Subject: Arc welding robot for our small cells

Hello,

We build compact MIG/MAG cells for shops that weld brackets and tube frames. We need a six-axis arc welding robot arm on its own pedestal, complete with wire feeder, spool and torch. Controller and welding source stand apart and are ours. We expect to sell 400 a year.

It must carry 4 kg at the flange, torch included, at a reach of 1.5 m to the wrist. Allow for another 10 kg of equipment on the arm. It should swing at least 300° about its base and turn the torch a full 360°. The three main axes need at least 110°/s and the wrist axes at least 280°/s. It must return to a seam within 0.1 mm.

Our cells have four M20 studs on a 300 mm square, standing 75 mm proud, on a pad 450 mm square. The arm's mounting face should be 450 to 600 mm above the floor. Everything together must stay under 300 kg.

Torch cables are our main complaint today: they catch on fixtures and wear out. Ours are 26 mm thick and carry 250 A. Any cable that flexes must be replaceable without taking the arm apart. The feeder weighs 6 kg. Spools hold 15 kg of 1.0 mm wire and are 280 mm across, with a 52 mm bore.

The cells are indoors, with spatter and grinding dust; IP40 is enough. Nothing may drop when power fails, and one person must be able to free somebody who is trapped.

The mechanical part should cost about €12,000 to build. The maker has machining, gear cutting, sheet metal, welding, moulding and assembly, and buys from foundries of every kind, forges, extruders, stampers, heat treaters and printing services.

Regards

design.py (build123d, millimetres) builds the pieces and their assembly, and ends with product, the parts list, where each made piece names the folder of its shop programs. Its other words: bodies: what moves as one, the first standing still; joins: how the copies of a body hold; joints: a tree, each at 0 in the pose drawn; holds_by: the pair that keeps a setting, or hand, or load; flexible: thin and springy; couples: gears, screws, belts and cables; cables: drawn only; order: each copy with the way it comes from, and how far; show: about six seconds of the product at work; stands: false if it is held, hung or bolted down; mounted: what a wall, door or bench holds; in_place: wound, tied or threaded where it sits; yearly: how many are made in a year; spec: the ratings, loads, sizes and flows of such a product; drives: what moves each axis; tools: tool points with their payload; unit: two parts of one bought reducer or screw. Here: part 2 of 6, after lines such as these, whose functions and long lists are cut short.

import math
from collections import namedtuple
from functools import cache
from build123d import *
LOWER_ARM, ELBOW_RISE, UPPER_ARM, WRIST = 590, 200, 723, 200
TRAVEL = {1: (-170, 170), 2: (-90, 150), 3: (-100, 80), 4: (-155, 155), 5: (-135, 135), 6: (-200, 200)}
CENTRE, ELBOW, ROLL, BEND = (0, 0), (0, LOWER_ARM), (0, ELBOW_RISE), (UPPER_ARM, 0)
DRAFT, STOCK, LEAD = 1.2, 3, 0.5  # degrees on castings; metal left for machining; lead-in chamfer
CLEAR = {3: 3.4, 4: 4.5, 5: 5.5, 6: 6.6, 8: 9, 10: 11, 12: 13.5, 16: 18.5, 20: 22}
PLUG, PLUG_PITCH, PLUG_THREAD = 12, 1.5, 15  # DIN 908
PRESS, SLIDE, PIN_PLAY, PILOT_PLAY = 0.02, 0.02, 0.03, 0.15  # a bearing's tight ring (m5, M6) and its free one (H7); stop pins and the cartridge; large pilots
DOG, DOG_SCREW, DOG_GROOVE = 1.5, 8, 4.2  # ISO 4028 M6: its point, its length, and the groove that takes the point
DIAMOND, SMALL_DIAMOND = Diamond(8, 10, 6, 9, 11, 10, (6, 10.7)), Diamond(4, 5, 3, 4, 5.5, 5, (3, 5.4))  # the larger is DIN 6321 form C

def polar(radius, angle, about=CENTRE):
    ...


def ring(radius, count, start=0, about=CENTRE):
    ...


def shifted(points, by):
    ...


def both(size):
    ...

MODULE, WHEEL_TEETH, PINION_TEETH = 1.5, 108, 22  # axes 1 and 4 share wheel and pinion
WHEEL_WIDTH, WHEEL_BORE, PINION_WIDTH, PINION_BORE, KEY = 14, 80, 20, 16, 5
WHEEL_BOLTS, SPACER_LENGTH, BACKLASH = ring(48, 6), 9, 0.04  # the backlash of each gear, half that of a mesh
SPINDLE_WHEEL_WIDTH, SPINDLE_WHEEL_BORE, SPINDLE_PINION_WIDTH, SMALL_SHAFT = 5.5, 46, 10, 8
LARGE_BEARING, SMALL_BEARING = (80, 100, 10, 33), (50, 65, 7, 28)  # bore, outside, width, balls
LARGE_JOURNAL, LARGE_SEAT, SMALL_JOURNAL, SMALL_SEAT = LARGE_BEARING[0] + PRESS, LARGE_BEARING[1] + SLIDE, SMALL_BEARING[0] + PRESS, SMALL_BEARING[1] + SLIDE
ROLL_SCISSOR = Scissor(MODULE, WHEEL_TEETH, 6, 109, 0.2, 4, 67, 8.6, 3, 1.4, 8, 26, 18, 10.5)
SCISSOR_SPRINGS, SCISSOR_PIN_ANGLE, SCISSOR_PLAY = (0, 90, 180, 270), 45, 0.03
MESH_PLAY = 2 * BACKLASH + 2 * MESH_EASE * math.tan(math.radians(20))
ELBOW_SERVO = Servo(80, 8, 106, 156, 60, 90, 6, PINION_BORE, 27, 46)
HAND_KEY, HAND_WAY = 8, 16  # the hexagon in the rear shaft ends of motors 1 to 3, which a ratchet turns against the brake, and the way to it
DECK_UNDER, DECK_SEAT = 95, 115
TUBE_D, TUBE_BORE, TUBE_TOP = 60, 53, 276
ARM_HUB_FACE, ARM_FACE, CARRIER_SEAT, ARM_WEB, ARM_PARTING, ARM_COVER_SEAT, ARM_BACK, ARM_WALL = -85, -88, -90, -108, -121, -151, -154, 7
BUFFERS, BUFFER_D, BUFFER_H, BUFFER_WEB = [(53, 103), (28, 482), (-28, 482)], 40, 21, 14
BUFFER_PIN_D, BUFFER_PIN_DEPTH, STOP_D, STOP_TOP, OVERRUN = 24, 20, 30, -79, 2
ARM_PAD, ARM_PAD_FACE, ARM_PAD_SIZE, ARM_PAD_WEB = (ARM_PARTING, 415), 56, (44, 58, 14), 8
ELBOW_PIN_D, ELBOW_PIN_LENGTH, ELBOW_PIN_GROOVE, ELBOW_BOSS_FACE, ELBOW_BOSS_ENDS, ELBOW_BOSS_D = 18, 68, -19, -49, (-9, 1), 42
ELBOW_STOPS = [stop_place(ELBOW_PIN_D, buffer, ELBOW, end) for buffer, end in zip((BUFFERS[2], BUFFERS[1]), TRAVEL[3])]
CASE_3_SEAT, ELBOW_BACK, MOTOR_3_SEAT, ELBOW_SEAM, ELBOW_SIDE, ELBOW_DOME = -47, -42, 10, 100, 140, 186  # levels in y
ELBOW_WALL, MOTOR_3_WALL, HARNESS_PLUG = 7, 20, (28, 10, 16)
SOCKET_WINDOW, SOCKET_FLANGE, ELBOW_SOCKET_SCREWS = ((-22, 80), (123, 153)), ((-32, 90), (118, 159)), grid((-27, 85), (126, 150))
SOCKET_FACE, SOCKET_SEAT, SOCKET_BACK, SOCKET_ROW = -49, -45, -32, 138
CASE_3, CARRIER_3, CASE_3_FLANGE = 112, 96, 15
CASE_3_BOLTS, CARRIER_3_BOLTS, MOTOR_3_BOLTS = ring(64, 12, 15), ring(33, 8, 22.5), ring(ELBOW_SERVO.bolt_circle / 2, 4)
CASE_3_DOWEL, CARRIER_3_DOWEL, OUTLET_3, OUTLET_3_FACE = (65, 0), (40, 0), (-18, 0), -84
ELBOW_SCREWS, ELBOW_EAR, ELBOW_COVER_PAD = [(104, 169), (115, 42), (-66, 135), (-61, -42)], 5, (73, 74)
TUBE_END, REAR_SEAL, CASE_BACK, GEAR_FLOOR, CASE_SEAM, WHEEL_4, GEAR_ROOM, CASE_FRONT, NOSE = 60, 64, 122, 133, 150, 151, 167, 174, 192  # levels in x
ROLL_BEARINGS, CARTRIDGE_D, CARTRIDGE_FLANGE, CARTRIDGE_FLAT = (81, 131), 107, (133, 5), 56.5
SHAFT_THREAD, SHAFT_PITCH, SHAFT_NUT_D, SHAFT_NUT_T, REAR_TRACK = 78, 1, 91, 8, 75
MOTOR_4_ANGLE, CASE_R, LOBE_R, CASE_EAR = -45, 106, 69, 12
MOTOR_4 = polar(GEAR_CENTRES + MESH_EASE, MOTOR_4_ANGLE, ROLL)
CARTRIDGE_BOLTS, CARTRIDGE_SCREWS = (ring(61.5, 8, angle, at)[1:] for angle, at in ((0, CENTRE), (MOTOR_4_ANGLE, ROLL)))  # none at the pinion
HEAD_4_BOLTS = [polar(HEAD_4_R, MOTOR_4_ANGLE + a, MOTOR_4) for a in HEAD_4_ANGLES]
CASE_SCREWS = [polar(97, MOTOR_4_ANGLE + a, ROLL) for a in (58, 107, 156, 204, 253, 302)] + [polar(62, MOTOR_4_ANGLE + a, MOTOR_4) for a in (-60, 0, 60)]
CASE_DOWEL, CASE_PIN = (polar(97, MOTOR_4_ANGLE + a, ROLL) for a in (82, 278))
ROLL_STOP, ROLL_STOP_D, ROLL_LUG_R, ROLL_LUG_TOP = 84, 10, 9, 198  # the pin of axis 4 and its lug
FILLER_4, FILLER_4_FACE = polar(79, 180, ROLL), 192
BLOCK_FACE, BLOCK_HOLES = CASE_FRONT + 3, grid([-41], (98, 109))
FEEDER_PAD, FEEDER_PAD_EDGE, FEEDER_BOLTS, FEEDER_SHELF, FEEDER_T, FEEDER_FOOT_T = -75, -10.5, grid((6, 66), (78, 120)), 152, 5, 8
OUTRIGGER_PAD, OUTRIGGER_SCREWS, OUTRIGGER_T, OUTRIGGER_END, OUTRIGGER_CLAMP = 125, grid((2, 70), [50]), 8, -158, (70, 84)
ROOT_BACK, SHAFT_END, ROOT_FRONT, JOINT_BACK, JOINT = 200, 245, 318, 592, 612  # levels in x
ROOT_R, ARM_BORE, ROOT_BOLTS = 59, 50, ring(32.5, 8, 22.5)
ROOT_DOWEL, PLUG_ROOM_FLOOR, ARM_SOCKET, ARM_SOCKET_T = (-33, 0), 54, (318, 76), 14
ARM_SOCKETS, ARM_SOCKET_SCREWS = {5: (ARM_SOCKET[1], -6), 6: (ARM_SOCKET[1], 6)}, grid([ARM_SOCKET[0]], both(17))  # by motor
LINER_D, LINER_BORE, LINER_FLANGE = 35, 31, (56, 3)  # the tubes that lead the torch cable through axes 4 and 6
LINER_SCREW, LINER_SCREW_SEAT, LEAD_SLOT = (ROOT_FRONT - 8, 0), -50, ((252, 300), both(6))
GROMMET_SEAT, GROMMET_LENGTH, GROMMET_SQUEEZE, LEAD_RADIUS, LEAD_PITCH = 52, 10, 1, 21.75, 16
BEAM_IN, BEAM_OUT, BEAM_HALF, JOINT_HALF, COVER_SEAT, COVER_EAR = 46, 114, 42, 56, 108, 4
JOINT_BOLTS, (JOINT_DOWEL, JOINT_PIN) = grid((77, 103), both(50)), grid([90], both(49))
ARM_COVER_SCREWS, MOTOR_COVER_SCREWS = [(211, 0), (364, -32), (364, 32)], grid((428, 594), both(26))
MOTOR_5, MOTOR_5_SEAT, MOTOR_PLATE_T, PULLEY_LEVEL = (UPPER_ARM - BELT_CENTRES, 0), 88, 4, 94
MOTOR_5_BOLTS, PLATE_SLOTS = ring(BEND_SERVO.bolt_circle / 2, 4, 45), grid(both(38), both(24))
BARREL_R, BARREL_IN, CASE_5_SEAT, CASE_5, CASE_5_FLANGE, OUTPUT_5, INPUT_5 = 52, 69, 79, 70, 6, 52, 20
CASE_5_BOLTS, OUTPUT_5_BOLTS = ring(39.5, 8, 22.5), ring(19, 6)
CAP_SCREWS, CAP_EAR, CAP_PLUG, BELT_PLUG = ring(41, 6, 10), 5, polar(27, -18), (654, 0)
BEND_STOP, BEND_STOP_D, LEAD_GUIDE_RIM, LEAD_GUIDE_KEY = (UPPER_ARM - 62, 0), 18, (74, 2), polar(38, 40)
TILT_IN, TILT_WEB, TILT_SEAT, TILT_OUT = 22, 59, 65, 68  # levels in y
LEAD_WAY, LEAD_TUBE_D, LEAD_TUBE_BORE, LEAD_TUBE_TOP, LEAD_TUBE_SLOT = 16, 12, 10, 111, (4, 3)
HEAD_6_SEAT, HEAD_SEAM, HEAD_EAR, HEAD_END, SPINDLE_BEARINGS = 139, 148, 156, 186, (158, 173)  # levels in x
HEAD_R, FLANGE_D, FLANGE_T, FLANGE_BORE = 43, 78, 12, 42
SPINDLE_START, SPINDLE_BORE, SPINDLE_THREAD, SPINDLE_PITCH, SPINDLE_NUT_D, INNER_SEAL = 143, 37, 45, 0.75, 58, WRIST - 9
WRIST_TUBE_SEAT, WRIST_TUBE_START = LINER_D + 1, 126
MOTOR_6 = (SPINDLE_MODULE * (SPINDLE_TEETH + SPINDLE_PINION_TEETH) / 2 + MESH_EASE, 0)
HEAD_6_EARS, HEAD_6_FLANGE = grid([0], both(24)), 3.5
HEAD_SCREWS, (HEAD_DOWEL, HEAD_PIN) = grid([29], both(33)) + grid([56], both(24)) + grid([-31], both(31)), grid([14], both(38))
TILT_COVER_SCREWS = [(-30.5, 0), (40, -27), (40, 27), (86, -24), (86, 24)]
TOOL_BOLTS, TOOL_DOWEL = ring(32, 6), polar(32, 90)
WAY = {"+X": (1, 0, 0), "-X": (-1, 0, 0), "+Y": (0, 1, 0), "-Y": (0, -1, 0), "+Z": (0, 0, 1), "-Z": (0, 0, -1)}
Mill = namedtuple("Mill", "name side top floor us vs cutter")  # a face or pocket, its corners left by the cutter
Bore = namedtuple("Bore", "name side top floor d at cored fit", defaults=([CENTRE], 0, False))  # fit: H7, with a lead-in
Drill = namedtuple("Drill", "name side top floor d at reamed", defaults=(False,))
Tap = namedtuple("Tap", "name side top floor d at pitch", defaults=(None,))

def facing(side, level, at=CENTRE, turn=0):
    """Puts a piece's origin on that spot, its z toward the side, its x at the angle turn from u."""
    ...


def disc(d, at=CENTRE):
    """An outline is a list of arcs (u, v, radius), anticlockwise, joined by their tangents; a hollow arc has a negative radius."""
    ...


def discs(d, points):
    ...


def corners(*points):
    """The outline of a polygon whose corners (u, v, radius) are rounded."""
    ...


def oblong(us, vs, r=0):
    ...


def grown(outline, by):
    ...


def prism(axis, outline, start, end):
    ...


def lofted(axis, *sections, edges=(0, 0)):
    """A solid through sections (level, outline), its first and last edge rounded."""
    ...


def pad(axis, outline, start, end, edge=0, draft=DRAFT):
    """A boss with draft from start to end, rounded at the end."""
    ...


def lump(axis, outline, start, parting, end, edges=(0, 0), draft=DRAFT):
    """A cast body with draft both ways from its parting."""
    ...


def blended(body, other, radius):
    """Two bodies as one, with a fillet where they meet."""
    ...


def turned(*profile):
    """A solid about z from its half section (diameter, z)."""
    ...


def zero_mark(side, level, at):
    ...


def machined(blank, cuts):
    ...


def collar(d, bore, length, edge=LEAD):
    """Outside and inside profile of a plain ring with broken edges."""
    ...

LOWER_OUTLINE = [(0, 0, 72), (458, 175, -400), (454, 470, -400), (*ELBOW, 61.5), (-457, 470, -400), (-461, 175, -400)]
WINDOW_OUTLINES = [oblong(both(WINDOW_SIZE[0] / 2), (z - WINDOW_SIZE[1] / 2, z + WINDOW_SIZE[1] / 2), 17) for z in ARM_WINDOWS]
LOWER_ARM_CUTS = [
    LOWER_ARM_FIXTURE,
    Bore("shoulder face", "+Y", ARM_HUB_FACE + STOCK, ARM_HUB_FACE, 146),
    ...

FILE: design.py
@cache
def lower_arm_skin():
    with BuildPart() as skin:
        add(lump("Y", LOWER_OUTLINE, ARM_BACK, ARM_PARTING, ARM_FACE, (18, 18), draft=2))
        add(pad("Y", [(0, 0, 69), (*BUFFERS[0], 21), (36, 130, 10), (-36, 130, 10)], ARM_PARTING, ARM_HUB_FACE + STOCK, draft=2))
        add(pad("Y", [(44, 0, 24), (*BUFFERS[0], 20.5)], ARM_PARTING, ARM_PARTING - 22, 4, draft=30))
        add(pad("Y", [(*ELBOW, 58), (-40, 466, 10), (40, 466, 10)], ARM_PARTING, ARM_HUB_FACE + STOCK, draft=2))
        add(lump("Y", oblong((45, ARM_PAD_FACE + 2), (ARM_PAD[1] - 31, ARM_PAD[1] + 31), 5), ARM_PARTING - 24, ARM_PARTING, ARM_PARTING + 24, (3, 3)))
        with BuildPart(mode=Mode.SUBTRACT):  # two sunk panels, with a rim round each window
            add(pad("Y", corners((-39, 150, 8), (39, 150, 8), (37, 290, 8), (-37, 290, 8)), ARM_FACE + 1, ARM_FACE - 2.5, draft=30))
            add(pad("Y", corners((-37, 302, 8), (37, 302, 8), (34, 420, 8), (-34, 420, 8)), ARM_FACE + 1, ARM_FACE - 2.5, draft=30))
            add([pad("Y", grown(window, 7), ARM_FACE - 3, ARM_FACE + 2, draft=30) for window in WINDOW_OUTLINES], mode=Mode.SUBTRACT)
    return skin.part


@cache
def lower_arm_casting():
    room = corners((-55, 72, 14), (36, 72, 14), (36, 122, 12), (51, 150, 14), (46, 520, 14), (-49, 520, 14))
    with BuildPart() as casting:
        add(lower_arm_skin())
        add(lump("Y", room, ARM_BACK + ARM_WALL + 1, ARM_PARTING, ARM_FACE - ARM_WALL - 2, (11, 11), draft=2), mode=Mode.SUBTRACT)
        add([pad("Y", [(x, z, 18), (1.5 * x, z, 9)], ARM_FACE - ARM_WALL, ARM_PARTING + 1, 3) for x, z in BUFFERS[1:]])  # bosses of the buffer pins
        add([prism("Y", window, ARM_PARTING, ARM_FACE + 1) for window in WINDOW_OUTLINES], mode=Mode.SUBTRACT)
        add(pad("Y", disc(109), ARM_BACK, ARM_WEB - STOCK, 3), mode=Mode.SUBTRACT)  # wells for the carrier screws
        add(pad("Y", disc(85, ELBOW), ARM_BACK, ARM_WEB - STOCK, 3), mode=Mode.SUBTRACT)
    return casting.part


def make_lower_arm():
    return machined(lower_arm_casting(), LOWER_ARM_CUTS)


# ================================================================ elbow
ELBOW_OUTLINE = corners((121, 175, 14), (-22, 175, 20), (-73, 142, 16), (-73, -38, 16), (-42, -70, 16), (16, -70, 20), (121, 28, 16))
ELBOW_SIDE_OUTLINE = corners((119, 160, 12), (24, 162, 18), (-60, 118, 14), (-60, -24, 14), (-36, -46, 14), (16, -46, 18), (119, 36, 14))
DOME_OUTLINE = corners((36, 36, 14), (-18, 50, 14), (-49, 34, 14), (-49, -32, 14), (-15, -62, 14), (36, -42, 14))
GEAR_CASE_OUTLINE = [(*ROLL, CASE_R), (*MOTOR_4, LOBE_R)]
ELBOW_CUTS = [
    Mill("cover face", "+Y", ELBOW_SEAM + STOCK, ELBOW_SEAM, (-90, CASE_BACK - 0.5), (-90, 195), 20),
    Bore("motor 3 seat", "+Y", MOTOR_3_SEAT + 6, MOTOR_3_SEAT, 104, cored=50),
    Tap("motor 3 threads", "+Y", MOTOR_3_SEAT, MOTOR_3_SEAT - 14, 6, MOTOR_3_BOLTS),
    Tap("cover threads", "+Y", ELBOW_SEAM, ELBOW_SEAM - 13, 5, ELBOW_SCREWS),
    Bore("reducer 3 face", "-Y", CASE_3_SEAT - STOCK, CASE_3_SEAT, 176, cored=100),
    Bore("reducer 3 pilot", "-Y", CASE_3_SEAT, CASE_3_SEAT + 23, CASE_3, cored=100, fit=True),
    Bore("motor 3 pilot", "-Y", MOTOR_3_SEAT - MOTOR_3_WALL, MOTOR_3_SEAT + 1, ELBOW_SERVO.pilot, cored=50, fit=True),
    Drill("stop pin holes", "-Y", ELBOW_BOSS_FACE, ELBOW_BOSS_ENDS[0], ELBOW_PIN_D, ELBOW_STOPS, True),
    Tap("reducer 3 threads", "-Y", CASE_3_SEAT, CASE_3_SEAT + 17, 6, CASE_3_BOLTS),
    Drill("reducer 3 dowel hole", "-Y", CASE_3_SEAT, CASE_3_SEAT + DIAMOND.seat, DIAMOND.shank, [CASE_3_DOWEL], True),
    Mill("socket seat", "-Y", SOCKET_SEAT - 2, SOCKET_SEAT, (SOCKET_FLANGE[0][0] - 6, SOCKET_FLANGE[0][1] + 6), (SOCKET_FLANGE[1][0] - 6, SOCKET_FLANGE[1][1] + 2), 12),
    Tap("socket threads", "-Y", SOCKET_SEAT, SOCKET_SEAT + 12, 4, ELBOW_SOCKET_SCREWS),
    Mill("gear case face", "+X", CASE_SEAM + STOCK, CASE_SEAM, (-125, 155), (50, 345), 63),
    Bore("gear head seat", "+X", CASE_SEAM, GEAR_FLOOR, 110, [MOTOR_4], 68),
    Bore("gear head pilot", "+X", GEAR_FLOOR, CASE_BACK - 10, 78, [MOTOR_4], 68, True),
    Bore("cartridge face", "+X", GEAR_FLOOR + STOCK, GEAR_FLOOR, CARTRIDGE_FLANGE[0] + 11, [ROLL], 98),
    Bore("cartridge seat", "+X", GEAR_FLOOR, ROLL_BEARINGS[0] - 1, CARTRIDGE_D, [ROLL], 86, True),
    Bore("rear seal seat", "+X", ROLL_BEARINGS[0] - 1, REAR_SEAL, 95, [ROLL], 86, True),
    Tap("gear head and cartridge threads", "+X", GEAR_FLOOR, GEAR_FLOOR - 13, 5, HEAD_4_BOLTS + CARTRIDGE_SCREWS),
    Tap("gear cover threads", "+X", CASE_SEAM, CASE_SEAM - 15, 6, CASE_SCREWS),
    Drill("dowel hole", "+X", CASE_SEAM, CASE_SEAM - 8, 6, [CASE_DOWEL], True),
    Drill("diamond pin hole", "+X", CASE_SEAM, CASE_SEAM - DIAMOND.seat, DIAMOND.shank, [CASE_PIN], True),
    Mill("outrigger pad", "+X", OUTRIGGER_PAD + STOCK, OUTRIGGER_PAD, (-24, 95), (34, 61), 20),
    Tap("outrigger threads", "+X", OUTRIGGER_PAD, OUTRIGGER_PAD - 18, 6, OUTRIGGER_SCREWS),
    Mill("end of the stop pin's boss", "-X", ELBOW_STOPS[0][0] - ELBOW_BOSS_D / 2 - 1, FEEDER_PAD, (FEEDER_PAD_EDGE, FEEDER_PAD_EDGE + 20), (38, 124), 20),
    Mill("feeder pad", "-X", FEEDER_PAD - STOCK, FEEDER_PAD, (FEEDER_PAD_EDGE, 96), (50, 150), 20),
    Tap("feeder threads", "-X", FEEDER_PAD, FEEDER_PAD + 19, 8, FEEDER_BOLTS),
    Bore("grease outlet seat", "-X", OUTLET_3_FACE - 4, OUTLET_3_FACE, 20, [OUTLET_3]),
    Drill("grease outlet", "-X", OUTLET_3_FACE, -48, 8, [OUTLET_3]),
    Tap("grease outlet thread", "-X", OUTLET_3_FACE, OUTLET_3_FACE + PLUG_THREAD, PLUG, [OUTLET_3], PLUG_PITCH),
    *[Tap("thread of the stop pin's screw", side, x + out * ELBOW_BOSS_D / 2, x + out * 6, 6, [(ELBOW_PIN_GROOVE, z)]) for (x, z), side, out in zip(ELBOW_STOPS, ("-X", "+X"), both(1))],
    zero_mark("-X", -85.5, (CASE_3_SEAT + 4, 0)),
]
ELBOW_COVER_CUTS = [
    Mill("joint face", "-Y", ELBOW_SEAM - STOCK, ELBOW_SEAM, (-90, 140), (-90, 195), 63),
    Drill("screw holes", "-Y", ELBOW_SEAM, ELBOW_SEAM + ELBOW_EAR + 1, CLEAR[5], ELBOW_SCREWS),
    Bore("screw seats", "+Y", ELBOW_SEAM + ELBOW_EAR + 2, ELBOW_SEAM + ELBOW_EAR, 14, ELBOW_SCREWS),
    Drill("way to the hexagon of motor 3", "+Y", ELBOW_DOME, ELBOW_DOME - 5, HAND_WAY, [CENTRE]),
]
GEAR_COVER_CUTS = [
    Mill("joint face", "-X", CASE_SEAM - STOCK, CASE_SEAM, (-125, 155), (45, 345), 63),
    Bore("room for the wheel's screws", "-X", GEAR_ROOM, GEAR_ROOM + 4.5, 108, [ROLL], 86),
    Bore("shaft way", "-X", GEAR_ROOM + 4.5, NOSE - 9, 93, [ROLL], 86),
    Drill("screw holes", "-X", CASE_SEAM, CASE_SEAM + CASE_EAR + 1, CLEAR[6], CASE_SCREWS),
    Drill("dowel hole", "-X", CASE_SEAM, CASE_SEAM + 9, 6, [CASE_DOWEL], True),
    Drill("diamond pin hole", "-X", CASE_SEAM, CASE_SEAM + DIAMOND.socket, DIAMOND.head, [CASE_PIN], True),
    Bore("nose face", "+X", ROLL_LUG_TOP, NOSE, 126, [ROLL], 86),
    Bore("front seal seat", "+X", NOSE, NOSE - 10, LARGE_BEARING[1], [ROLL], 86, True),
    Bore("screw pockets", "+X", CASE_FRONT + 6, CASE_SEAM + CASE_EAR, 13, CASE_SCREWS[:6]),
    Bore("lobe screw pockets", "+X", CASE_FRONT, CASE_SEAM + CASE_EAR, 18, CASE_SCREWS[6:]),
    Bore("plug seat", "+X", NOSE, NOSE - 4, 20, [MOTOR_4]),
    Tap("plug thread", "+X", NOSE - 4, CASE_FRONT - 3, PLUG, [MOTOR_4], PLUG_PITCH),
    Bore("filler seat", "+X", ROLL_LUG_TOP, FILLER_4_FACE, 20, [FILLER_4]),
    Drill("filler way", "+X", FILLER_4_FACE, GEAR_ROOM - 3, 8, [FILLER_4]),
    Tap("filler thread", "+X", FILLER_4_FACE, FILLER_4_FACE - PLUG_THREAD, PLUG, [FILLER_4], PLUG_PITCH),
    Mill("calibration block", "+X", BLOCK_FACE + 2, BLOCK_FACE, (-66, 8), (76, 114), 20),
    Tap("gauge threads", "+X", BLOCK_FACE, BLOCK_FACE - 9, 5, BLOCK_HOLES),
    zero_mark("+Z", ELBOW_RISE + 60.5, (NOSE - 5, 0)),
]
FEEDER_PAD_OUTLINE = oblong((-9, 80), (64, 132), 10)
CASE_LUG = [(*polar(86, 58, ROLL), 24), (*polar(106, 58, ROLL), 12)]
ROLL_LUG_END = TRAVEL[4][1] + OVERRUN + 2 * math.degrees(math.asin((ROLL_STOP_D / 2 + ROLL_LUG_R - 1) / 2 / ROLL_STOP))
ROLL_LUG = [(*polar(ROLL_STOP, ROLL_LUG_END, ROLL), ROLL_LUG_R), (*polar(ROLL_STOP, 180, ROLL), 12), (*polar(ROLL_STOP, -ROLL_LUG_END, ROLL), ROLL_LUG_R), (*polar(68, 180, ROLL), 12)]


@cache
def elbow_housing_skin():
    with BuildPart() as skin:
        add(pad("Y", ELBOW_OUTLINE, ELBOW_SEAM + STOCK, ELBOW_BACK, 9, draft=1))
        add(lofted("Y", (CASE_3_SEAT - STOCK, disc(170)), (-5, disc(174)), (62, disc(116))))
        add(pad("X", GEAR_CASE_OUTLINE, CASE_SEAM + STOCK, CASE_BACK, 6))
        add(pad("X", CASE_LUG, CASE_SEAM + STOCK, CASE_BACK + 2, 4))
        add(pad("X", disc(116, ROLL), CASE_BACK + 2, TUBE_END, 3, draft=0.6))
        add(pad("X", FEEDER_PAD_OUTLINE, -66, FEEDER_PAD - 2))
        add(pad("X", oblong((-8, 80), (40, 60), 6), 114, OUTRIGGER_PAD + 2))
        add(pad("Y", [(*ELBOW_STOPS[0], ELBOW_BOSS_D / 2), (-62, 54, 12), (-58, 98, 12)], ELBOW_BOSS_ENDS[0], ELBOW_BOSS_FACE, 2))  # bosses of the stop pins
        add(pad("Y", disc(ELBOW_BOSS_D, ELBOW_STOPS[1]), ELBOW_BOSS_ENDS[1], ELBOW_BOSS_FACE, 2))
        add(pad("Y", oblong(*SOCKET_FLANGE, 6), ELBOW_BACK + ELBOW_WALL, SOCKET_SEAT - 2))  # seat of the socket block
        add(pad("X", disc(CARTRIDGE_FLANGE[0] + 4, ROLL), CASE_BACK + 2, CASE_BACK - 7, 2))  # collar for the cartridge's screws
        add(pad("X", oblong((19, ELBOW_SEAM + STOCK), (82, 180), 8), CASE_BACK + 2, CASE_BACK - 12))  # it closes the gap round gear head 4
    return skin.part


@cache
def elbow_housing_casting():
    with BuildPart() as casting:
        add(elbow_housing_skin())
        with BuildPart(mode=Mode.SUBTRACT):  # room of motors 3 and 4
            add(pad("Y", grown(ELBOW_OUTLINE, -6), ELBOW_SEAM + STOCK, MOTOR_3_SEAT + STOCK, 3, draft=1))
            add(pad("Y", corners((78, 6, 8), (111, 34, 8), (111, 165, 8), (-20, 165, 12), (-63, 136, 12), (-63, 52, 8), (-22, 76, 40), (52, 76, 60)), MOTOR_3_SEAT + 10, ELBOW_BACK + ELBOW_WALL, 5))
            add(prism("Y", oblong(*SOCKET_WINDOW, 4), SOCKET_FACE, SOCKET_BACK))
            add(prism("X", disc(115, ROLL), TUBE_END - 5, CASE_BACK), mode=Mode.SUBTRACT)
            add([prism("X", FEEDER_PAD_OUTLINE, FEEDER_PAD, -59), pad("Y", disc(ELBOW_BOSS_D + 2, ELBOW_STOPS[1]), ELBOW_BACK, ELBOW_BOSS_ENDS[1], 3)], mode=Mode.SUBTRACT)
            add([pad("Y", disc(14, at), ELBOW_SEAM + STOCK, ELBOW_SEAM - 17, 2) for at in ELBOW_SCREWS], mode=Mode.SUBTRACT)
        with BuildPart(mode=Mode.SUBTRACT):  # gear case and shaft tube of axis 4
            add(pad("X", disc(174, ROLL), CASE_SEAM + STOCK, GEAR_FLOOR - 1, 4))
            add(pad("X", disc(CARTRIDGE_FLANGE[0] + 7, ROLL), GEAR_FLOOR - 2, GEAR_FLOOR + 2, draft=10), mode=Mode.SUBTRACT)
            add(pad("X", disc(104, MOTOR_4), CASE_SEAM + STOCK, GEAR_FLOOR + STOCK, 3))
            add(prism("X", disc(72, MOTOR_4), CASE_BACK - 12, CASE_SEAM))
            add(prism("X", disc(CARTRIDGE_D - 2 * STOCK, ROLL), ROLL_BEARINGS[0] + 2, CASE_SEAM))
            add(prism("X", disc(88, ROLL), TUBE_END - 1, CASE_SEAM))
        add(pad("Y", disc(CASE_3 - 6), CASE_3_SEAT - STOCK, MOTOR_3_SEAT - MOTOR_3_WALL, 3), mode=Mode.SUBTRACT)
        add(prism("Y", disc(54), -20, 20), mode=Mode.SUBTRACT)
    return casting.part


def make_elbow_housing():
    return machined(elbow_housing_casting(), ELBOW_CUTS)


def elbow_cover_body(wall=0):
    rim, side, dome = (grown(outline, -wall) for outline in (ELBOW_OUTLINE, ELBOW_SIDE_OUTLINE, DOME_OUTLINE))
    with BuildPart() as body:
        add(lofted("Y", (ELBOW_SEAM - STOCK, rim), (ELBOW_SEAM + 12, grown(rim, -0.5)), (ELBOW_SIDE - wall, side), edges=(0, 7 - wall)))
        add(pad("Y", dome, ELBOW_SEAM, ELBOW_DOME - wall, 10 - wall, draft=2))
    return body.part


@cache
def elbow_cover_skin():
    with BuildPart() as skin:
        add(blended(elbow_cover_body(), pad("Y", disc(34, ELBOW_COVER_PAD), ELBOW_SIDE - 1, ELBOW_SIDE + 4, 2, draft=15), 2))
        add(pad("Y", disc(9, ELBOW_COVER_PAD), ELBOW_SIDE + 4.5, ELBOW_SIDE + 2, draft=30), mode=Mode.SUBTRACT)  # dimple in the round pad
        add([pad("Y", disc(20, at), ELBOW_SIDE + 1, ELBOW_SEAM + ELBOW_EAR + 1.5, 1.5, draft=2) for at in ELBOW_SCREWS], mode=Mode.SUBTRACT)
    return skin.part


@cache
def elbow_cover_casting():
    with BuildPart() as casting:
        add(elbow_cover_skin())
        with BuildPart(mode=Mode.SUBTRACT):
            add(elbow_cover_body(4.5))
            add([pad("Y", disc(28, at), ELBOW_SIDE, ELBOW_SEAM - STOCK, draft=2) for at in ELBOW_SCREWS], mode=Mode.SUBTRACT)
    return casting.part


def make_elbow_cover():
    return machined(elbow_cover_casting(), ELBOW_COVER_CUTS)


@cache
def gear_cover_skin():
    with BuildPart() as skin:
        shell = pad("X", GEAR_CASE_OUTLINE, CASE_SEAM - STOCK, CASE_FRONT, 8, draft=2)
        shell = blended(shell, pad("X", disc(124, ROLL), CASE_SEAM, ROLL_LUG_TOP, draft=2), 4)
        add(blended(shell, pad("X", disc(50, MOTOR_4), CASE_SEAM, NOSE, 5, draft=2), 4))
        add(pad("X", CASE_LUG, CASE_SEAM - STOCK, CASE_FRONT - 4, 4, draft=2))
        add(pad("X", oblong((-52, -6), (88, 132), 8), CASE_SEAM - STOCK, CASE_FRONT + 5, 4, draft=2))  # calibration block
        add(pad("X", ROLL_LUG, CASE_FRONT - 4, ROLL_LUG_TOP, draft=2))  # stop of axis 4
    return skin.part


@cache
def gear_cover_casting():
    with BuildPart() as casting:
        add(gear_cover_skin())
        with BuildPart(mode=Mode.SUBTRACT):
            add(pad("X", disc(172, ROLL), CASE_SEAM - STOCK, GEAR_ROOM, 4))
            add(pad("X", disc(100, MOTOR_4), CASE_SEAM - STOCK, GEAR_ROOM + 1, 4))
            add(pad("X", disc(32, MOTOR_4), CASE_SEAM, CASE_FRONT + 2, 3))
            add(pad("X", disc(90, ROLL), CASE_SEAM, ROLL_LUG_TOP, draft=2))
    return casting.part


def make_gear_cover():
    return machined(gear_cover_casting(), GEAR_COVER_CUTS)


# ================================================================ upper arm
ROOT_SECTION = [(0, 0, ROOT_R), (BEAM_OUT - 12, -38, 10), (BEAM_OUT - 1, 0, 0), (BEAM_OUT - 12, 38, 10)]
ROOT_PLAN = corners((ROOT_BACK - STOCK, -70, 4), (ROOT_FRONT + STOCK, -70, 4), (ROOT_FRONT + STOCK, BEAM_IN - 4, 20), (398, BEAM_IN - 4, 8),
                    (398, 66, 8), (376, 84, 8), (376, 130, 4), (ROOT_BACK - STOCK, 130, 4))
MOTOR_HATCH, PLUG_HATCH = oblong((438, 585), both(33), 6), oblong((222, 354), both(33), 10)
BELT_WAY = oblong((BARREL_IN + 6, BEAM_OUT - 6), both(35), 6)
UPPER_ARM_CUTS = [
    Mill("cover face", "+Y", BEAM_OUT + 3, COVER_SEAT, (ROOT_BACK - 20, 376), both(62), 20),
    Tap("cover threads", "+Y", COVER_SEAT, COVER_SEAT - 10, 4, ARM_COVER_SCREWS),
    Tap("socket threads", "+Y", PLUG_ROOM_FLOOR, PLUG_ROOM_FLOOR - 8, 4, ARM_SOCKET_SCREWS),
    Mill("root face", "-Y", -ROOT_R, 41, (ROOT_FRONT, ROOT_FRONT + 24), both(72), 20),
    Mill("motor cover face", "-Y", BEAM_IN - 4, BEAM_IN, (410, JOINT + 20), both(68), 20),
    Mill("motor plate seat", "-Y", MOTOR_5_SEAT - 1, MOTOR_5_SEAT + MOTOR_PLATE_T, (MOTOR_5[0] - 48, MOTOR_5[0] + 48), both(32), 12),
    Tap("motor plate threads", "-Y", MOTOR_5_SEAT + MOTOR_PLATE_T, MOTOR_5_SEAT + MOTOR_PLATE_T + 11, 5, shifted(PLATE_SLOTS, MOTOR_5)),
    Tap("motor cover threads", "-Y", BEAM_IN, BEAM_IN + 12, 4, MOTOR_COVER_SCREWS),
    Bore("liner screw seat", "-Y", -ROOT_R, LINER_SCREW_SEAT, 10, [LINER_SCREW]),
    Drill("liner screw hole", "-Y", LINER_SCREW_SEAT, -38, CLEAR[5], [LINER_SCREW]),
    Tap("liner screw thread", "-Y", -38, 2 - ARM_BORE / 2, 5, [LINER_SCREW]),
    Mill("rear face", "-X", ROOT_BACK - STOCK, ROOT_BACK, (-80, 135), both(80), 63),
    Bore("shaft seat", "-X", ROOT_BACK, SHAFT_END, 79, cored=48, fit=True),
    Drill("root screw holes", "-X", SHAFT_END, ROOT_FRONT + 0.5, CLEAR[8], ROOT_BOLTS),
    Drill("root dowel hole", "-X", SHAFT_END, SHAFT_END + 9, 6, [ROOT_DOWEL], True),
    Drill("stop pin hole", "-X", ROOT_BACK, ROOT_BACK + 14, ROLL_STOP_D, [(ROLL_STOP, 0)], True),
    Mill("joint face", "+X", JOINT + STOCK, JOINT, (30, 130), both(70), 20),
    Drill("joint holes", "+X", JOINT, JOINT_BACK - 1, CLEAR[5], JOINT_BOLTS),
    Drill("dowel hole", "+X", JOINT, JOINT - 7, 4, [JOINT_DOWEL], True),
    Drill("diamond pin hole", "+X", JOINT, JOINT - SMALL_DIAMOND.seat, SMALL_DIAMOND.shank, [JOINT_PIN], True),
    *[Mill("joint screw seat", "+Y", BEAM_OUT + 2, 71.5, (JOINT_BACK - 8, JOINT_BACK), vs, 8) for vs in ((-66, 0.5 - BEAM_HALF), (BEAM_HALF - 0.5, 66))],
    zero_mark("+Z", ROOT_R, (ROOT_BACK + 5, 0)),
]


@cache
def upper_arm_skin():
    with BuildPart() as skin:
        add(prism("X", ROOT_SECTION, ROOT_BACK - 10, 410))
        add(lump("Z", ROOT_PLAN, -ROOT_R - 2, 0, ROOT_R + 2), mode=Mode.INTERSECT)
        add(lump("Z", oblong((340, JOINT), (BEAM_IN - 2, BEAM_OUT), 12), -BEAM_HALF, 0, BEAM_HALF, (8, 8), draft=1.5))
        add(lump("Z", oblong((JOINT_BACK - 2, JOINT + STOCK), (BEAM_IN - 3, BEAM_OUT + 1), 3), -BEAM_HALF - 1, 0, BEAM_HALF + 1))
        add(lump("Z", oblong((JOINT_BACK - 2.5, JOINT + 2.5), (BARREL_IN - 1, BEAM_OUT + 0.5), 6), -JOINT_HALF, 0, JOINT_HALF, (3, 3)))
        add(lump("Z", oblong((372, JOINT_BACK + 8), (BEAM_OUT - 8, BEAM_OUT + 2.5), 4), -3, 0, 3, (1.5, 1.5), draft=10))  # rib along the parting
        add([pad("Z", disc(18, at), 44, top, 1, draft=10) for at, top in (((250, 44), 57), ((232, 62), 55))])  # round pads on the root
        add(pad("Z", oblong((528, JOINT_BACK - 4), (BEAM_OUT - 9, BEAM_OUT + 12), 8), BEAM_HALF + 1, BEAM_HALF - 7, draft=35), mode=Mode.SUBTRACT)  # scallop in the beam's top edge
    return skin.part


@cache
def upper_arm_casting():
    with BuildPart() as casting:
        add(upper_arm_skin())
        with BuildPart(mode=Mode.SUBTRACT):  # cable way, belt room and plug room
            add(prism("X", oblong((56, BEAM_OUT - 6), both(35), 6), 378, JOINT - 10))
            add(prism("X", BELT_WAY, JOINT - 12, JOINT + 5))  # the wrist housing covers all of this mouth
            add(prism("X", oblong((58, 100), both(24), 6), 340, 380))
            add(prism("Y", MOTOR_HATCH, BEAM_IN - 5, 70))
            add(pad("Y", PLUG_HATCH, BEAM_OUT + 2, PLUG_ROOM_FLOOR, 6))
            add(prism("Y", oblong(*LEAD_SLOT, 3), 0, 60))
            add(prism("X", disc(ARM_BORE), ROOT_BACK - 5, ROOT_FRONT + 10))
            add(prism("X", disc(73), ROOT_BACK - 5, SHAFT_END - STOCK))
            for x, z in shifted(PLATE_SLOTS, MOTOR_5):
                add(prism("Y", [(x, z, 5.5), (x, 1.6 * z, 8)], MOTOR_5_SEAT, BEAM_OUT), mode=Mode.SUBTRACT)
    return casting.part


def make_upper_arm():
    return machined(upper_arm_casting(), UPPER_ARM_CUTS)


ARM_COVER_OUTLINE, ARM_COVER_TOP, ARM_COVER_BUMP = oblong((ROOT_BACK + 1, 374), both(48), 10), 123, oblong((254, 310), both(22), 12)
ARM_COVER_CUTS = [
    Mill("joint face", "-Y", COVER_SEAT - 2, COVER_SEAT, (ROOT_BACK - 20, 395), both(62), 63),
    Drill("screw holes", "-Y", COVER_SEAT, COVER_SEAT + COVER_EAR + 1, CLEAR[4], ARM_COVER_SCREWS),
    Bore("screw pockets", "+Y", ARM_COVER_TOP + 2, COVER_SEAT + COVER_EAR, 12, ARM_COVER_SCREWS),
]


@cache
def arm_cover_skin():
    with BuildPart() as skin:
        add(blended(pad("Y", ARM_COVER_OUTLINE, COVER_SEAT - 2, ARM_COVER_TOP, 7, draft=3), pad("Y", ARM_COVER_BUMP, ARM_COVER_TOP - 1, ARM_COVER_TOP + 7, 3, draft=15), 2))
        add(pad("Y", [(224, 0, 3), (332, 0, 3)], ARM_COVER_TOP - 1, ARM_COVER_TOP + 1.5, draft=25))
    return skin.part


@cache
def arm_cover_casting():
    with BuildPart() as casting:
        add(arm_cover_skin())
        with BuildPart(mode=Mode.SUBTRACT):
            add(pad("Y", grown(ARM_COVER_OUTLINE, -5), COVER_SEAT - 2, ARM_COVER_TOP - 4.5, 3, draft=3))
            add(pad("Y", grown(ARM_COVER_BUMP, -4), ARM_COVER_TOP - 6, ARM_COVER_TOP + 2.5, 2, draft=15))
            add([pad("Y", disc(21, at), ARM_COVER_TOP, COVER_SEAT - 3, draft=3) for at in ARM_COVER_SCREWS], mode=Mode.SUBTRACT)
    return casting.part


def make_arm_cover():
    return machined(arm_cover_casting(), ARM_COVER_CUTS)


MOTOR_COVER_DOME, MOTOR_COVER_TOP = oblong((452, 580), both(39.5), 11), 16
MOTOR_COVER_CUTS = [
    Mill("joint face", "+Y", BEAM_IN + 2, BEAM_IN, (400, 622), both(56), 63),
    Drill("screw holes", "+Y", BEAM_IN, BEAM_IN - COVER_EAR - 2, CLEAR[4], MOTOR_COVER_SCREWS),
    Bore("screw seats", "-Y", BEAM_IN - COVER_EAR - 2, BEAM_IN - COVER_EAR, 10, MOTOR_COVER_SCREWS),
]


@cache
def motor_cover_skin():
    with BuildPart() as skin:
        add(pad("Y", oblong((419, 603), both(BEAM_HALF - 1), 10), BEAM_IN + 2, BEAM_IN - COVER_EAR - 1.5, 1, draft=3))
        add(pad("Y", MOTOR_COVER_DOME, BEAM_IN, MOTOR_COVER_TOP, 7, draft=3))
    return skin.part


@cache
def motor_cover_casting():
    with BuildPart() as casting:
        add(motor_cover_skin())
        add(pad("Y", grown(MOTOR_COVER_DOME, -4), BEAM_IN + 2, MOTOR_COVER_TOP + 4, 3, draft=3), mode=Mode.SUBTRACT)
    return casting.part


def make_motor_cover():
    return machined(motor_cover_casting(), MOTOR_COVER_CUTS)


# ================================================================ wrist
WRIST_OUTLINE = [(*BEND, BARREL_R + 0.5), (672, 62, -20), (JOINT + 6, 34, 8), (JOINT + 6, -34, 8), (672, -62, -20)]

WRIST_HOUSING_CUTS = [
    Mill("inner face", "-Y", BARREL_IN - STOCK, BARREL_IN, (JOINT - 22, UPPER_ARM + 70), both(72), 63),
    Bore("reducer flange seat", "-Y", BARREL_IN, CASE_5_SEAT, 90, [BEND], 60),
    Bore("reducer pilot", "-Y", CASE_5_SEAT, BEAM_OUT + 4, CASE_5, [BEND], 60, True),
    Tap("reducer threads", "-Y", CASE_5_SEAT, CASE_5_SEAT + 7, 3, shifted(CASE_5_BOLTS, BEND)),
    Tap("stop thread", "-Y", BARREL_IN, BARREL_IN + 10, 6, [BEND_STOP]),
    Bore("cap face", "+Y", BEAM_OUT + STOCK, BEAM_OUT, 2 * BARREL_R + 4, [BEND], 60),
    Bore("lead guide seat", "+Y", BEAM_OUT, BEAM_OUT - LEAD_GUIDE_RIM[1], LEAD_GUIDE_RIM[0] + 0.5, [BEND], 60),
    Bore("notch for its key", "+Y", BEAM_OUT, BEAM_OUT - LEAD_GUIDE_RIM[1], 6, [(UPPER_ARM + LEAD_GUIDE_KEY[0], -LEAD_GUIDE_KEY[1])]),
    Tap("cap threads", "+Y", BEAM_OUT, BEAM_OUT - 8, 3, [(UPPER_ARM + x, -y) for x, y in CAP_SCREWS]),
    Bore("plug seat", "+Y", BEAM_OUT, BEAM_OUT - 2, 22, [BELT_PLUG]),
    Tap("plug thread", "+Y", BEAM_OUT - 2, BEAM_OUT - 2 - PLUG_THREAD, PLUG, [BELT_PLUG], PLUG_PITCH),
    Mill("joint face", "-X", JOINT - STOCK, JOINT, (50, 130), both(70), 20),
    Tap("joint threads", "-X", JOINT, JOINT + 15, 5, JOINT_BOLTS),
    Drill("dowel holes", "-X", JOINT, JOINT + 6, 4, [JOINT_DOWEL, JOINT_PIN], True),
    zero_mark("+Z", BARREL_R + 3.5, (UPPER_ARM, BARREL_IN + 4)),
]


@cache
def wrist_housing_skin():
    with BuildPart() as skin:
        add(pad("Y", WRIST_OUTLINE, BARREL_IN - STOCK, BEAM_OUT - 0.5, 6))
        add(pad("Y", disc(2 * BARREL_R + 3, BEND), BARREL_IN - STOCK, BEAM_OUT + STOCK))
        add(pad("Y", disc(2 * BARREL_R + 7, BEND), BARREL_IN - STOCK, BARREL_IN + 12, 1.5))
        add(pad("Y", oblong((JOINT - STOCK, JOINT + 12), both(JOINT_HALF + 0.5), 4), BARREL_IN - STOCK, BEAM_OUT, 2))
    return skin.part


@cache
def wrist_housing_casting():
    with BuildPart() as casting:
        add(wrist_housing_skin())
        with BuildPart(mode=Mode.SUBTRACT):  # belt way
            add(prism("Y", disc(64, BEND), BARREL_IN - STOCK, BEAM_OUT + STOCK))
            add(pad("X", BELT_WAY, JOINT - 4, 668, 4))
            add(prism("X", oblong((92, BEAM_OUT - 6.5), both(26), 3), 662, UPPER_ARM))
            add(pad("Y", disc(24, BELT_PLUG), BEAM_OUT, BEAM_OUT - 14, 2), mode=Mode.SUBTRACT)
            add(pad("Y", disc(20, BEND_STOP), BARREL_IN, BARREL_IN + 15, 2), mode=Mode.SUBTRACT)
    return casting.part


def make_wrist_housing():
    return machined(wrist_housing_casting(), WRIST_HOUSING_CUTS)


CAP_TOP, CAP_DISH = 9, 7
WRIST_CAP_CUTS = [
    Mill("joint face", "-Z", -2, 0, both(70), both(70), 63),
    Drill("screw holes", "-Z", 0, CAP_EAR + 1, CLEAR[3], CAP_SCREWS),
    Bore("screw seats", "+Z", CAP_TOP, CAP_EAR, 6.5, CAP_SCREWS),
    Bore("vent seat", "+Z", CAP_TOP, CAP_DISH - 0.5, 8, [CAP_PLUG]),
    Tap("vent thread", "+Z", CAP_DISH - 0.5, -1.5, 4, [CAP_PLUG]),
]


@cache
def wrist_cap_skin():
    with BuildPart() as skin:
        add(pad("Z", disc(2 * BARREL_R - 1), -2, CAP_TOP, 2.5, draft=2))
        add(pad("Z", disc(69), CAP_TOP, CAP_DISH, 1, draft=35), mode=Mode.SUBTRACT)
        add(pad("Z", disc(44), CAP_DISH - 1, CAP_TOP + 3, 2.5, draft=12))
    return skin.part


@cache
def wrist_cap_casting():
    with BuildPart() as casting:
        add(wrist_cap_skin())
        add(turned((0, -2), (66, -2), (62, 3), (38, 3), (33, 8), (0, 8)), mode=Mode.SUBTRACT)  # room for the twist capsule
        add(pad("Z", disc(11, CAP_PLUG), 4, 1, draft=10))
    return casting.part


def make_wrist_cap():
    return machined(wrist_cap_casting(), WRIST_CAP_CUTS)


TILT_OUTLINE = [(0, 0, 36), (80, -230, -200), (132, -22, 10), (132, 22, 10), (80, 230, -200)]
HEAD_OUTLINE = [(0, 0, HEAD_R), (27, -33, 10), (56, -24, 11.5), (56, 24, 11.5), (27, 33, 10)]
HEAD_LUGS = discs(14, HEAD_SCREWS[4:])
TILT_HOUSING_CUTS = [
    Mill("outer face", "+Y", TILT_OUT + 2, TILT_OUT, (-70, 165), both(66), 63),
    Bore("reducer seat", "+Y", TILT_OUT, TILT_SEAT, OUTPUT_5, fit=True),
    Drill("reducer holes", "+Y", TILT_SEAT, TILT_WEB - 3, CLEAR[4], OUTPUT_5_BOLTS),
    Drill("cable way", "+Y", TILT_SEAT, TILT_WEB - 3, LEAD_WAY, [CENTRE], True),
    Mill("cover face", "-Y", TILT_IN - 2, TILT_IN, (-52, 103), both(52), 12),
    Bore("screw seat", "-Y", TILT_WEB - 3, TILT_WEB, 48, cored=14),
    Tap("cover threads", "-Y", TILT_IN, TILT_IN + 8, 3, TILT_COVER_SCREWS),
    Mill("joint face", "+X", HEAD_SEAM + 2, HEAD_SEAM, (-60, 85), both(60), 63),
    Bore("gear head recess", "+X", HEAD_SEAM, HEAD_6_SEAT, 42, [MOTOR_6], 34),
    Bore("spindle nut recess", "+X", HEAD_SEAM, SPINDLE_START - 1, SPINDLE_NUT_D + 2, cored=30),
    Bore("tube seat", "+X", SPINDLE_START - 1, WRIST_TUBE_START, WRIST_TUBE_SEAT, cored=30, fit=True),
    Mill("gear head ears", "+X", HEAD_SEAM, HEAD_6_SEAT, (MOTOR_6[0] - 6, MOTOR_6[0] + 6), both(30), 10),
    Bore("gear head pilot", "+X", HEAD_6_SEAT, HEAD_6_SEAT - 16, 39, [MOTOR_6], 34, True),
    Tap("gear head threads", "+X", HEAD_6_SEAT, HEAD_6_SEAT - 10, 4, shifted(HEAD_6_EARS, MOTOR_6)),
    Tap("joint threads", "+X", HEAD_SEAM, HEAD_SEAM - 10, 4, HEAD_SCREWS),
    Drill("dowel holes", "+X", HEAD_SEAM, HEAD_SEAM - 5, 3, [HEAD_DOWEL, HEAD_PIN], True),
    zero_mark("+Z", 51, (0, TILT_OUT - 4)),
]
SPINDLE_HOUSING_CUTS = [
    Mill("joint face", "-X", HEAD_SEAM - 2, HEAD_SEAM, (-60, 85), both(60), 63),
    Bore("wheel room", "-X", HEAD_SEAM, SPINDLE_BEARINGS[0], 73, cored=54),
    Bore("pinion room", "-X", HEAD_SEAM, SPINDLE_BEARINGS[0] + 3, 23, [MOTOR_6]),
    Bore("pinion screw room", "-X", SPINDLE_BEARINGS[0] + 3, SPINDLE_BEARINGS[0] + 5, 10, [MOTOR_6]),
    Bore("rear bearing seat", "-X", SPINDLE_BEARINGS[0], SPINDLE_BEARINGS[0] + SMALL_BEARING[2], SMALL_SEAT, cored=54, fit=True),
    Bore("spindle way", "-X", SPINDLE_BEARINGS[0] + SMALL_BEARING[2], SPINDLE_BEARINGS[1] + 1, 61, cored=54),
    Drill("screw holes", "-X", HEAD_SEAM, HEAD_EAR + 2, CLEAR[4], HEAD_SCREWS),
    Drill("dowel hole", "-X", HEAD_SEAM, HEAD_SEAM + 5.5, 3, [HEAD_DOWEL], True),
    Drill("diamond pin hole", "-X", HEAD_SEAM, HEAD_SEAM + SMALL_DIAMOND.socket, SMALL_DIAMOND.head, [HEAD_PIN], True),
    Bore("front face", "+X", HEAD_END + 2, HEAD_END, 90, cored=54),
    Bore("seal seat", "+X", HEAD_END, HEAD_END - 5, 68, cored=54, fit=True),
    Bore("front bearing seat", "+X", HEAD_END - 5, SPINDLE_BEARINGS[1], SMALL_SEAT, cored=54, fit=True),
    Bore("screw flutes", "+X", HEAD_END, HEAD_EAR, 10, HEAD_SCREWS),
    Bore("grease plug seats", "+X", HEAD_EAR + 3, HEAD_EAR + 1, 10, shifted(HEAD_6_EARS, MOTOR_6)),
    Tap("grease ports", "+X", HEAD_EAR + 1, HEAD_SEAM - 2, 5, shifted(HEAD_6_EARS, MOTOR_6)),
    zero_mark("+Z", HEAD_R - 1.5, (HEAD_END - 3, 0)),
]


@cache
def tilt_housing_skin():
    with BuildPart() as skin:
        add(blended(pad("Y", TILT_OUTLINE, TILT_OUT + 2, TILT_IN - 2, 3), pad("Y", disc(102), TILT_OUT + 2, 44, 9), 5))
        add(lofted("X", (HEAD_SEAM + 2, HEAD_OUTLINE), (128, grown(HEAD_OUTLINE, -0.5)), (105, [(0, 0, 34), (27, -24, 9), (54, -20, 9), (54, 20, 9), (27, 24, 9)]), edges=(0, 4)))
        add([pad("X", lug, HEAD_SEAM + 2, 130, 4) for lug in HEAD_LUGS])
    return skin.part


@cache
def tilt_housing_casting():
    with BuildPart() as casting:
        add(tilt_housing_skin())
        with BuildPart(mode=Mode.SUBTRACT):  # room of motor 6
            add(pad("Y", [(0, 0, 25.5), (78, 0, 20.5)], TILT_IN - 2, TILT_WEB - 2, 1))
            add(prism("X", disc(40, MOTOR_6), 29, HEAD_6_SEAT - 15))
            add(prism("X", disc(35, MOTOR_6), 100, HEAD_SEAM + 2))
        add(facing("+X", 0) * turned((0, 104), (38, 104), (LINER_BORE + 1, 116), (LINER_BORE + 1, HEAD_SEAM + 2), (0, HEAD_SEAM + 2)), mode=Mode.SUBTRACT)
    return casting.part


def make_tilt_housing():
    return machined(tilt_housing_casting(), TILT_HOUSING_CUTS)


@cache
def spindle_housing_skin():
    with BuildPart() as skin:
        add(pad("X", HEAD_OUTLINE, HEAD_SEAM - 2, HEAD_EAR + 2, 2))
        add(pad("X", disc(2 * HEAD_R - 1), HEAD_SEAM - 2, HEAD_END + 2))
        add(pad("X", [(20, 0, 24), (MOTOR_6[0] + 3, 0, 17)], HEAD_SEAM, 168, 4, draft=3))
        add([pad("X", lug, HEAD_SEAM - 2, HEAD_EAR + 1) for lug in HEAD_LUGS])
    return skin.part


@cache
def spindle_housing_casting():
    with BuildPart() as casting:
        add(spindle_housing_skin())
        add(pad("X", disc(57), HEAD_END + 2, HEAD_SEAM - 2, draft=2), mode=Mode.SUBTRACT)
    return casting.part


def make_spindle_housing():
    return machined(spindle_housing_casting(), SPINDLE_HOUSING_CUTS)


# ================================================================ turned pieces: outside and inside profile, (diameter, z)
def play_angle(module, teeth):
    """The degrees that a gear turns through the backlash of its mesh."""
    return math.degrees(2 * MESH_PLAY / module / teeth)


def spring_pockets(scissor, side, face, seat):
    """Each pocket bears one end of its spring, and is long enough to take the spring free."""
    far, floor = seat - math.copysign(scissor.free + LEAD, seat), face - sum(WAY[side]) * (scissor.coil / 2 + 0.1)
    diagonals = [[polar(along, angle + 90, polar(scissor.radius + across, angle)) for along, across in zip((seat, far), both(scissor.pocket / 2))] for angle in SCISSOR_SPRINGS]
    return [Mill("spring pocket", side, face, floor, *map(sorted, zip(*diagonal)), scissor.cutter) for diagonal in diagonals]


def wheel_cuts(scissor, pin_depth):
    return [*spring_pockets(scissor, "-Z", 0, -scissor.fitted / 2), Drill("pin hole", "-Z", 0, pin_depth, scissor.pin, [polar(scissor.radius, SCISSOR_PIN_ANGLE)])]


def scissor_cuts(scissor):
    """The wheel's pin stands free in any one of the holes while the gears mesh, and keeps the springs wound when they don't."""
    lead = play_angle(scissor.module, scissor.teeth)
    return [*spring_pockets(scissor, "+Z", scissor.width, scissor.fitted / 2 - scissor.radius * math.radians(lead)),
            Drill("pin holes", "+Z", scissor.width + LEAD, -1, scissor.pin + 0.5, ring(scissor.radius, len(SCISSOR_SPRINGS), SCISSOR_PIN_ANGLE - lead))]


def scissor_blank(scissor):
    return collar(scissor.module * (scissor.teeth + 2), scissor.bore, scissor.width, 0.3)


def dog_groove(d, level):
    return [(d, level - DOG_GROOVE / 2), (d - 2 * DOG, level - DOG_GROOVE / 2), (d - 2 * DOG, level + DOG_GROOVE / 2), (d, level + DOG_GROOVE / 2)]


TUBE_FIT, SPINDLE_WHEEL_FIT, SEAL_TRACK = TUBE_D + 1.06, SPINDLE_WHEEL_BORE + 0.05, 55
CABLE_TUBE = ([(TUBE_D - 0.5, -21), (TUBE_FIT, -19), (TUBE_FIT, 0), (TUBE_D + 4, 0), (TUBE_D + 4, 5), (TUBE_D, 5), (TUBE_D, TUBE_TOP - DECK_SEAT - 3), (TUBE_D - 2, TUBE_TOP - DECK_SEAT)],
              [(TUBE_BORE + 3, -21), (TUBE_BORE, -19.5), (TUBE_BORE, TUBE_TOP - DECK_SEAT - 1.5), (TUBE_BORE + 3, TUBE_TOP - DECK_SEAT)])
WHEEL = collar(MODULE * (WHEEL_TEETH + 2), WHEEL_BORE, WHEEL_WIDTH)
WHEEL_PIN_DEPTH, SPINDLE_PIN_DEPTH = 7, 3.5
WHEEL_HOLES = Drill("screw holes", "-Z", 0, WHEEL_WIDTH + 1, CLEAR[5], WHEEL_BOLTS)
WHEEL_CUTS = [*wheel_cuts(ROLL_SCISSOR, WHEEL_PIN_DEPTH), WHEEL_HOLES]  # on axis 1 its pockets stay empty
PINION = collar(MODULE * (PINION_TEETH + 2), PINION_BORE, PINION_WIDTH)
SPACER = collar(86.5, WHEEL_BORE + 0.2, SPACER_LENGTH, 0.3)  # picked from lengths 0.02 apart to take up the end play; one length is made here
SHAFT_START, SHAFT_SHOULDER, SHAFT_NUT_START = TUBE_END + 1, ROLL_BEARINGS[1] + LARGE_BEARING[2], ROLL_BEARINGS[0] - SHAFT_NUT_T
SHAFT_RELIEF = (SHAFT_THREAD - 1.6, ROLL_BEARINGS[0] - 1.5, ROLL_BEARINGS[0] + LEAD)  # diameter, from, to
SCISSOR_JOURNAL, SCISSOR_LIP_D, SCISSOR_LIP = ROLL_SCISSOR.bore - SCISSOR_PLAY, ROLL_SCISSOR.bore + 4, WHEEL_4 - ROLL_SCISSOR.width - ROLL_SCISSOR.end_float
GROMMET_FLOOR = SHAFT_START + 2 + GROMMET_LENGTH
FRONT_TRACK, WHEEL_SEAT_END = WHEEL_BORE - 0.15, WHEEL_4 + WHEEL_WIDTH  # the front seal's track lies low in 80 h11, and the wheel passes clear over it
HOLLOW_SHAFT = ([(REAR_TRACK - 2, SHAFT_START), (REAR_TRACK, SHAFT_START + 3), (REAR_TRACK, SHAFT_NUT_START), (SHAFT_THREAD - 1, SHAFT_NUT_START), (SHAFT_THREAD, SHAFT_NUT_START + LEAD),
                 (SHAFT_THREAD, SHAFT_RELIEF[1]), SHAFT_RELIEF[:2], SHAFT_RELIEF[::2], (79, SHAFT_RELIEF[2]), (LARGE_JOURNAL, SHAFT_RELIEF[2] + 1), (LARGE_JOURNAL, SHAFT_SHOULDER),
                 (86, SHAFT_SHOULDER), (86, SHAFT_SHOULDER + 1), (SCISSOR_LIP_D, SHAFT_SHOULDER + 1), (SCISSOR_LIP_D, SCISSOR_LIP), (SCISSOR_JOURNAL, SCISSOR_LIP),
                 (SCISSOR_JOURNAL, WHEEL_4 - LEAD), (ROLL_SCISSOR.bore - 1, WHEEL_4),
                 (LARGE_JOURNAL, WHEEL_4), (LARGE_JOURNAL, WHEEL_SEAT_END), (FRONT_TRACK, WHEEL_SEAT_END + 1), (FRONT_TRACK, ROOT_BACK - 3),
                 (78.97, ROOT_BACK - 1), (78.97, SHAFT_END - 1), (77, SHAFT_END)],
                [(GROMMET_SEAT + 4, SHAFT_START), (GROMMET_SEAT, SHAFT_START + 2), (GROMMET_SEAT, GROMMET_FLOOR), (ARM_BORE, GROMMET_FLOOR), (ARM_BORE, SHAFT_END - 1),
                 (ARM_BORE + 2, SHAFT_END)])
CARTRIDGE_SEAT, CARTRIDGE_FIT, CARTRIDGE_FACE = LARGE_BEARING[1] - PRESS, CARTRIDGE_D - PIN_PLAY, GEAR_FLOOR + CARTRIDGE_FLANGE[1]
CARTRIDGE_LAND = (ROLL_BEARINGS[0] + LARGE_BEARING[2], ROLL_BEARINGS[1])
CARTRIDGE = ([(CARTRIDGE_D - 2, ROLL_BEARINGS[0]), (CARTRIDGE_FIT, ROLL_BEARINGS[0] + 1), (CARTRIDGE_FIT, GEAR_FLOOR), (CARTRIDGE_FLANGE[0], GEAR_FLOOR),
              (CARTRIDGE_FLANGE[0], CARTRIDGE_FACE - LEAD), (CARTRIDGE_FLANGE[0] - 1, CARTRIDGE_FACE), (110, CARTRIDGE_FACE), (110, SHAFT_SHOULDER - LEAD), (109, SHAFT_SHOULDER)],
             [(LARGE_BEARING[1] + 1, ROLL_BEARINGS[0]), (CARTRIDGE_SEAT, ROLL_BEARINGS[0] + LEAD), (CARTRIDGE_SEAT, CARTRIDGE_LAND[0]), (94, CARTRIDGE_LAND[0]), (94, CARTRIDGE_LAND[1]),
              (CARTRIDGE_SEAT, CARTRIDGE_LAND[1]), (CARTRIDGE_SEAT, SHAFT_SHOULDER - LEAD), (LARGE_BEARING[1] + 1, SHAFT_SHOULDER)])
CARTRIDGE_CUTS = [Drill("screw holes", "+Z", CARTRIDGE_FACE, GEAR_FLOOR - 1, CLEAR[5], CARTRIDGE_BOLTS),
                  Mill("flat for the gear head", "+Z", CARTRIDGE_FACE, GEAR_FLOOR - 1, (CARTRIDGE_FLAT, CARTRIDGE_FLAT + 16), both(56), 16)]
ROLL_SPACER = collar(86.5, LARGE_BEARING[0] + 0.2, CARTRIDGE_LAND[1] - CARTRIDGE_LAND[0], 0.3)
SHAFT_NUT = (collar(SHAFT_NUT_D, 0, SHAFT_NUT_T)[0], [(SHAFT_THREAD, 0), (SHAFT_THREAD, SHAFT_NUT_T)])
SHAFT_NUT_CUTS = [Drill("holes for the pin spanner", "-Z", 0, 4, 3, ring(42.2, 4))]
HOLLOW_SHAFT_CUTS = [Tap("arm threads", "+Z", SHAFT_END, SHAFT_END - 20, 8, ROOT_BOLTS), Tap("wheel threads", "+Z", WHEEL_4, WHEEL_4 - 12, 5, WHEEL_BOLTS),
                     Drill("dowel hole", "+Z", SHAFT_END, SHAFT_END - 8, 6, [ROOT_DOWEL], True)]
SPINDLE_SHOULDER = SPINDLE_BEARINGS[1] + SMALL_BEARING[2]
SPINDLE_RELIEF = (SPINDLE_THREAD - 1.2, HEAD_SEAM - 0.2, HEAD_SEAM + 1.5)  # diameter, from, to
SPINDLE_STEP = SPINDLE_BEARINGS[0] + LEAD  # it lies under the rear inner ring, so that the wheel bears on the narrowest rings too
SPINDLE = ([(SPINDLE_THREAD - 1, SPINDLE_START), (SPINDLE_THREAD, SPINDLE_START + LEAD), (SPINDLE_THREAD, SPINDLE_RELIEF[1]), SPINDLE_RELIEF[:2], SPINDLE_RELIEF[::2],
            (SPINDLE_THREAD, SPINDLE_RELIEF[2]), (SPINDLE_WHEEL_FIT, HEAD_SEAM + 2.2), (SPINDLE_WHEEL_FIT, SPINDLE_STEP), (SMALL_JOURNAL, SPINDLE_STEP + LEAD),
            (SMALL_JOURNAL, SPINDLE_SHOULDER), (SEAL_TRACK - 1, SPINDLE_SHOULDER), (SEAL_TRACK, SPINDLE_SHOULDER + 1), (SEAL_TRACK, WRIST - FLANGE_T),
            (FLANGE_D - 1, WRIST - FLANGE_T), (FLANGE_D, WRIST - FLANGE_T + LEAD), (FLANGE_D, WRIST - LEAD), (FLANGE_D - 1, WRIST)],
           [(SPINDLE_BORE + 2, SPINDLE_START), (SPINDLE_BORE, SPINDLE_START + 1), (SPINDLE_BORE, INNER_SEAL), (FLANGE_BORE, INNER_SEAL), (FLANGE_BORE, WRIST - LEAD), (FLANGE_BORE + 1, WRIST)])
SPINDLE_CUTS = [Tap("tool threads", "+Z", WRIST, WRIST - FLANGE_T - 2, 5, TOOL_BOLTS), Drill("dowel hole", "+Z", WRIST, WRIST - 7, 4, [TOOL_DOWEL], True),
                zero_mark("+Y", FLANGE_D / 2, (0, WRIST - FLANGE_T + 2))]
# The spindle's bearings stand back to back. The nut clamps wheel, inner rings and spacer against the shoulder, so that no press or screw loads the balls.
SPINDLE_SPACER = collar(SEAL_TRACK, SMALL_BEARING[0] + 0.2, SPINDLE_BEARINGS[1] - SPINDLE_BEARINGS[0] - SMALL_BEARING[2], 0.3)  # ground to set the preload
SPINDLE_NUT_T = HEAD_SEAM + 1 - SPINDLE_START
SPINDLE_NUT = (collar(SPINDLE_NUT_D, 0, SPINDLE_NUT_T, 0.3)[0], [(SPINDLE_THREAD, 0), (SPINDLE_THREAD, SPINDLE_NUT_T)])
SPINDLE_NUT_CUTS = [Drill("holes for the pin spanner", "-Z", 0, 3, 3, ring(26, 4))]
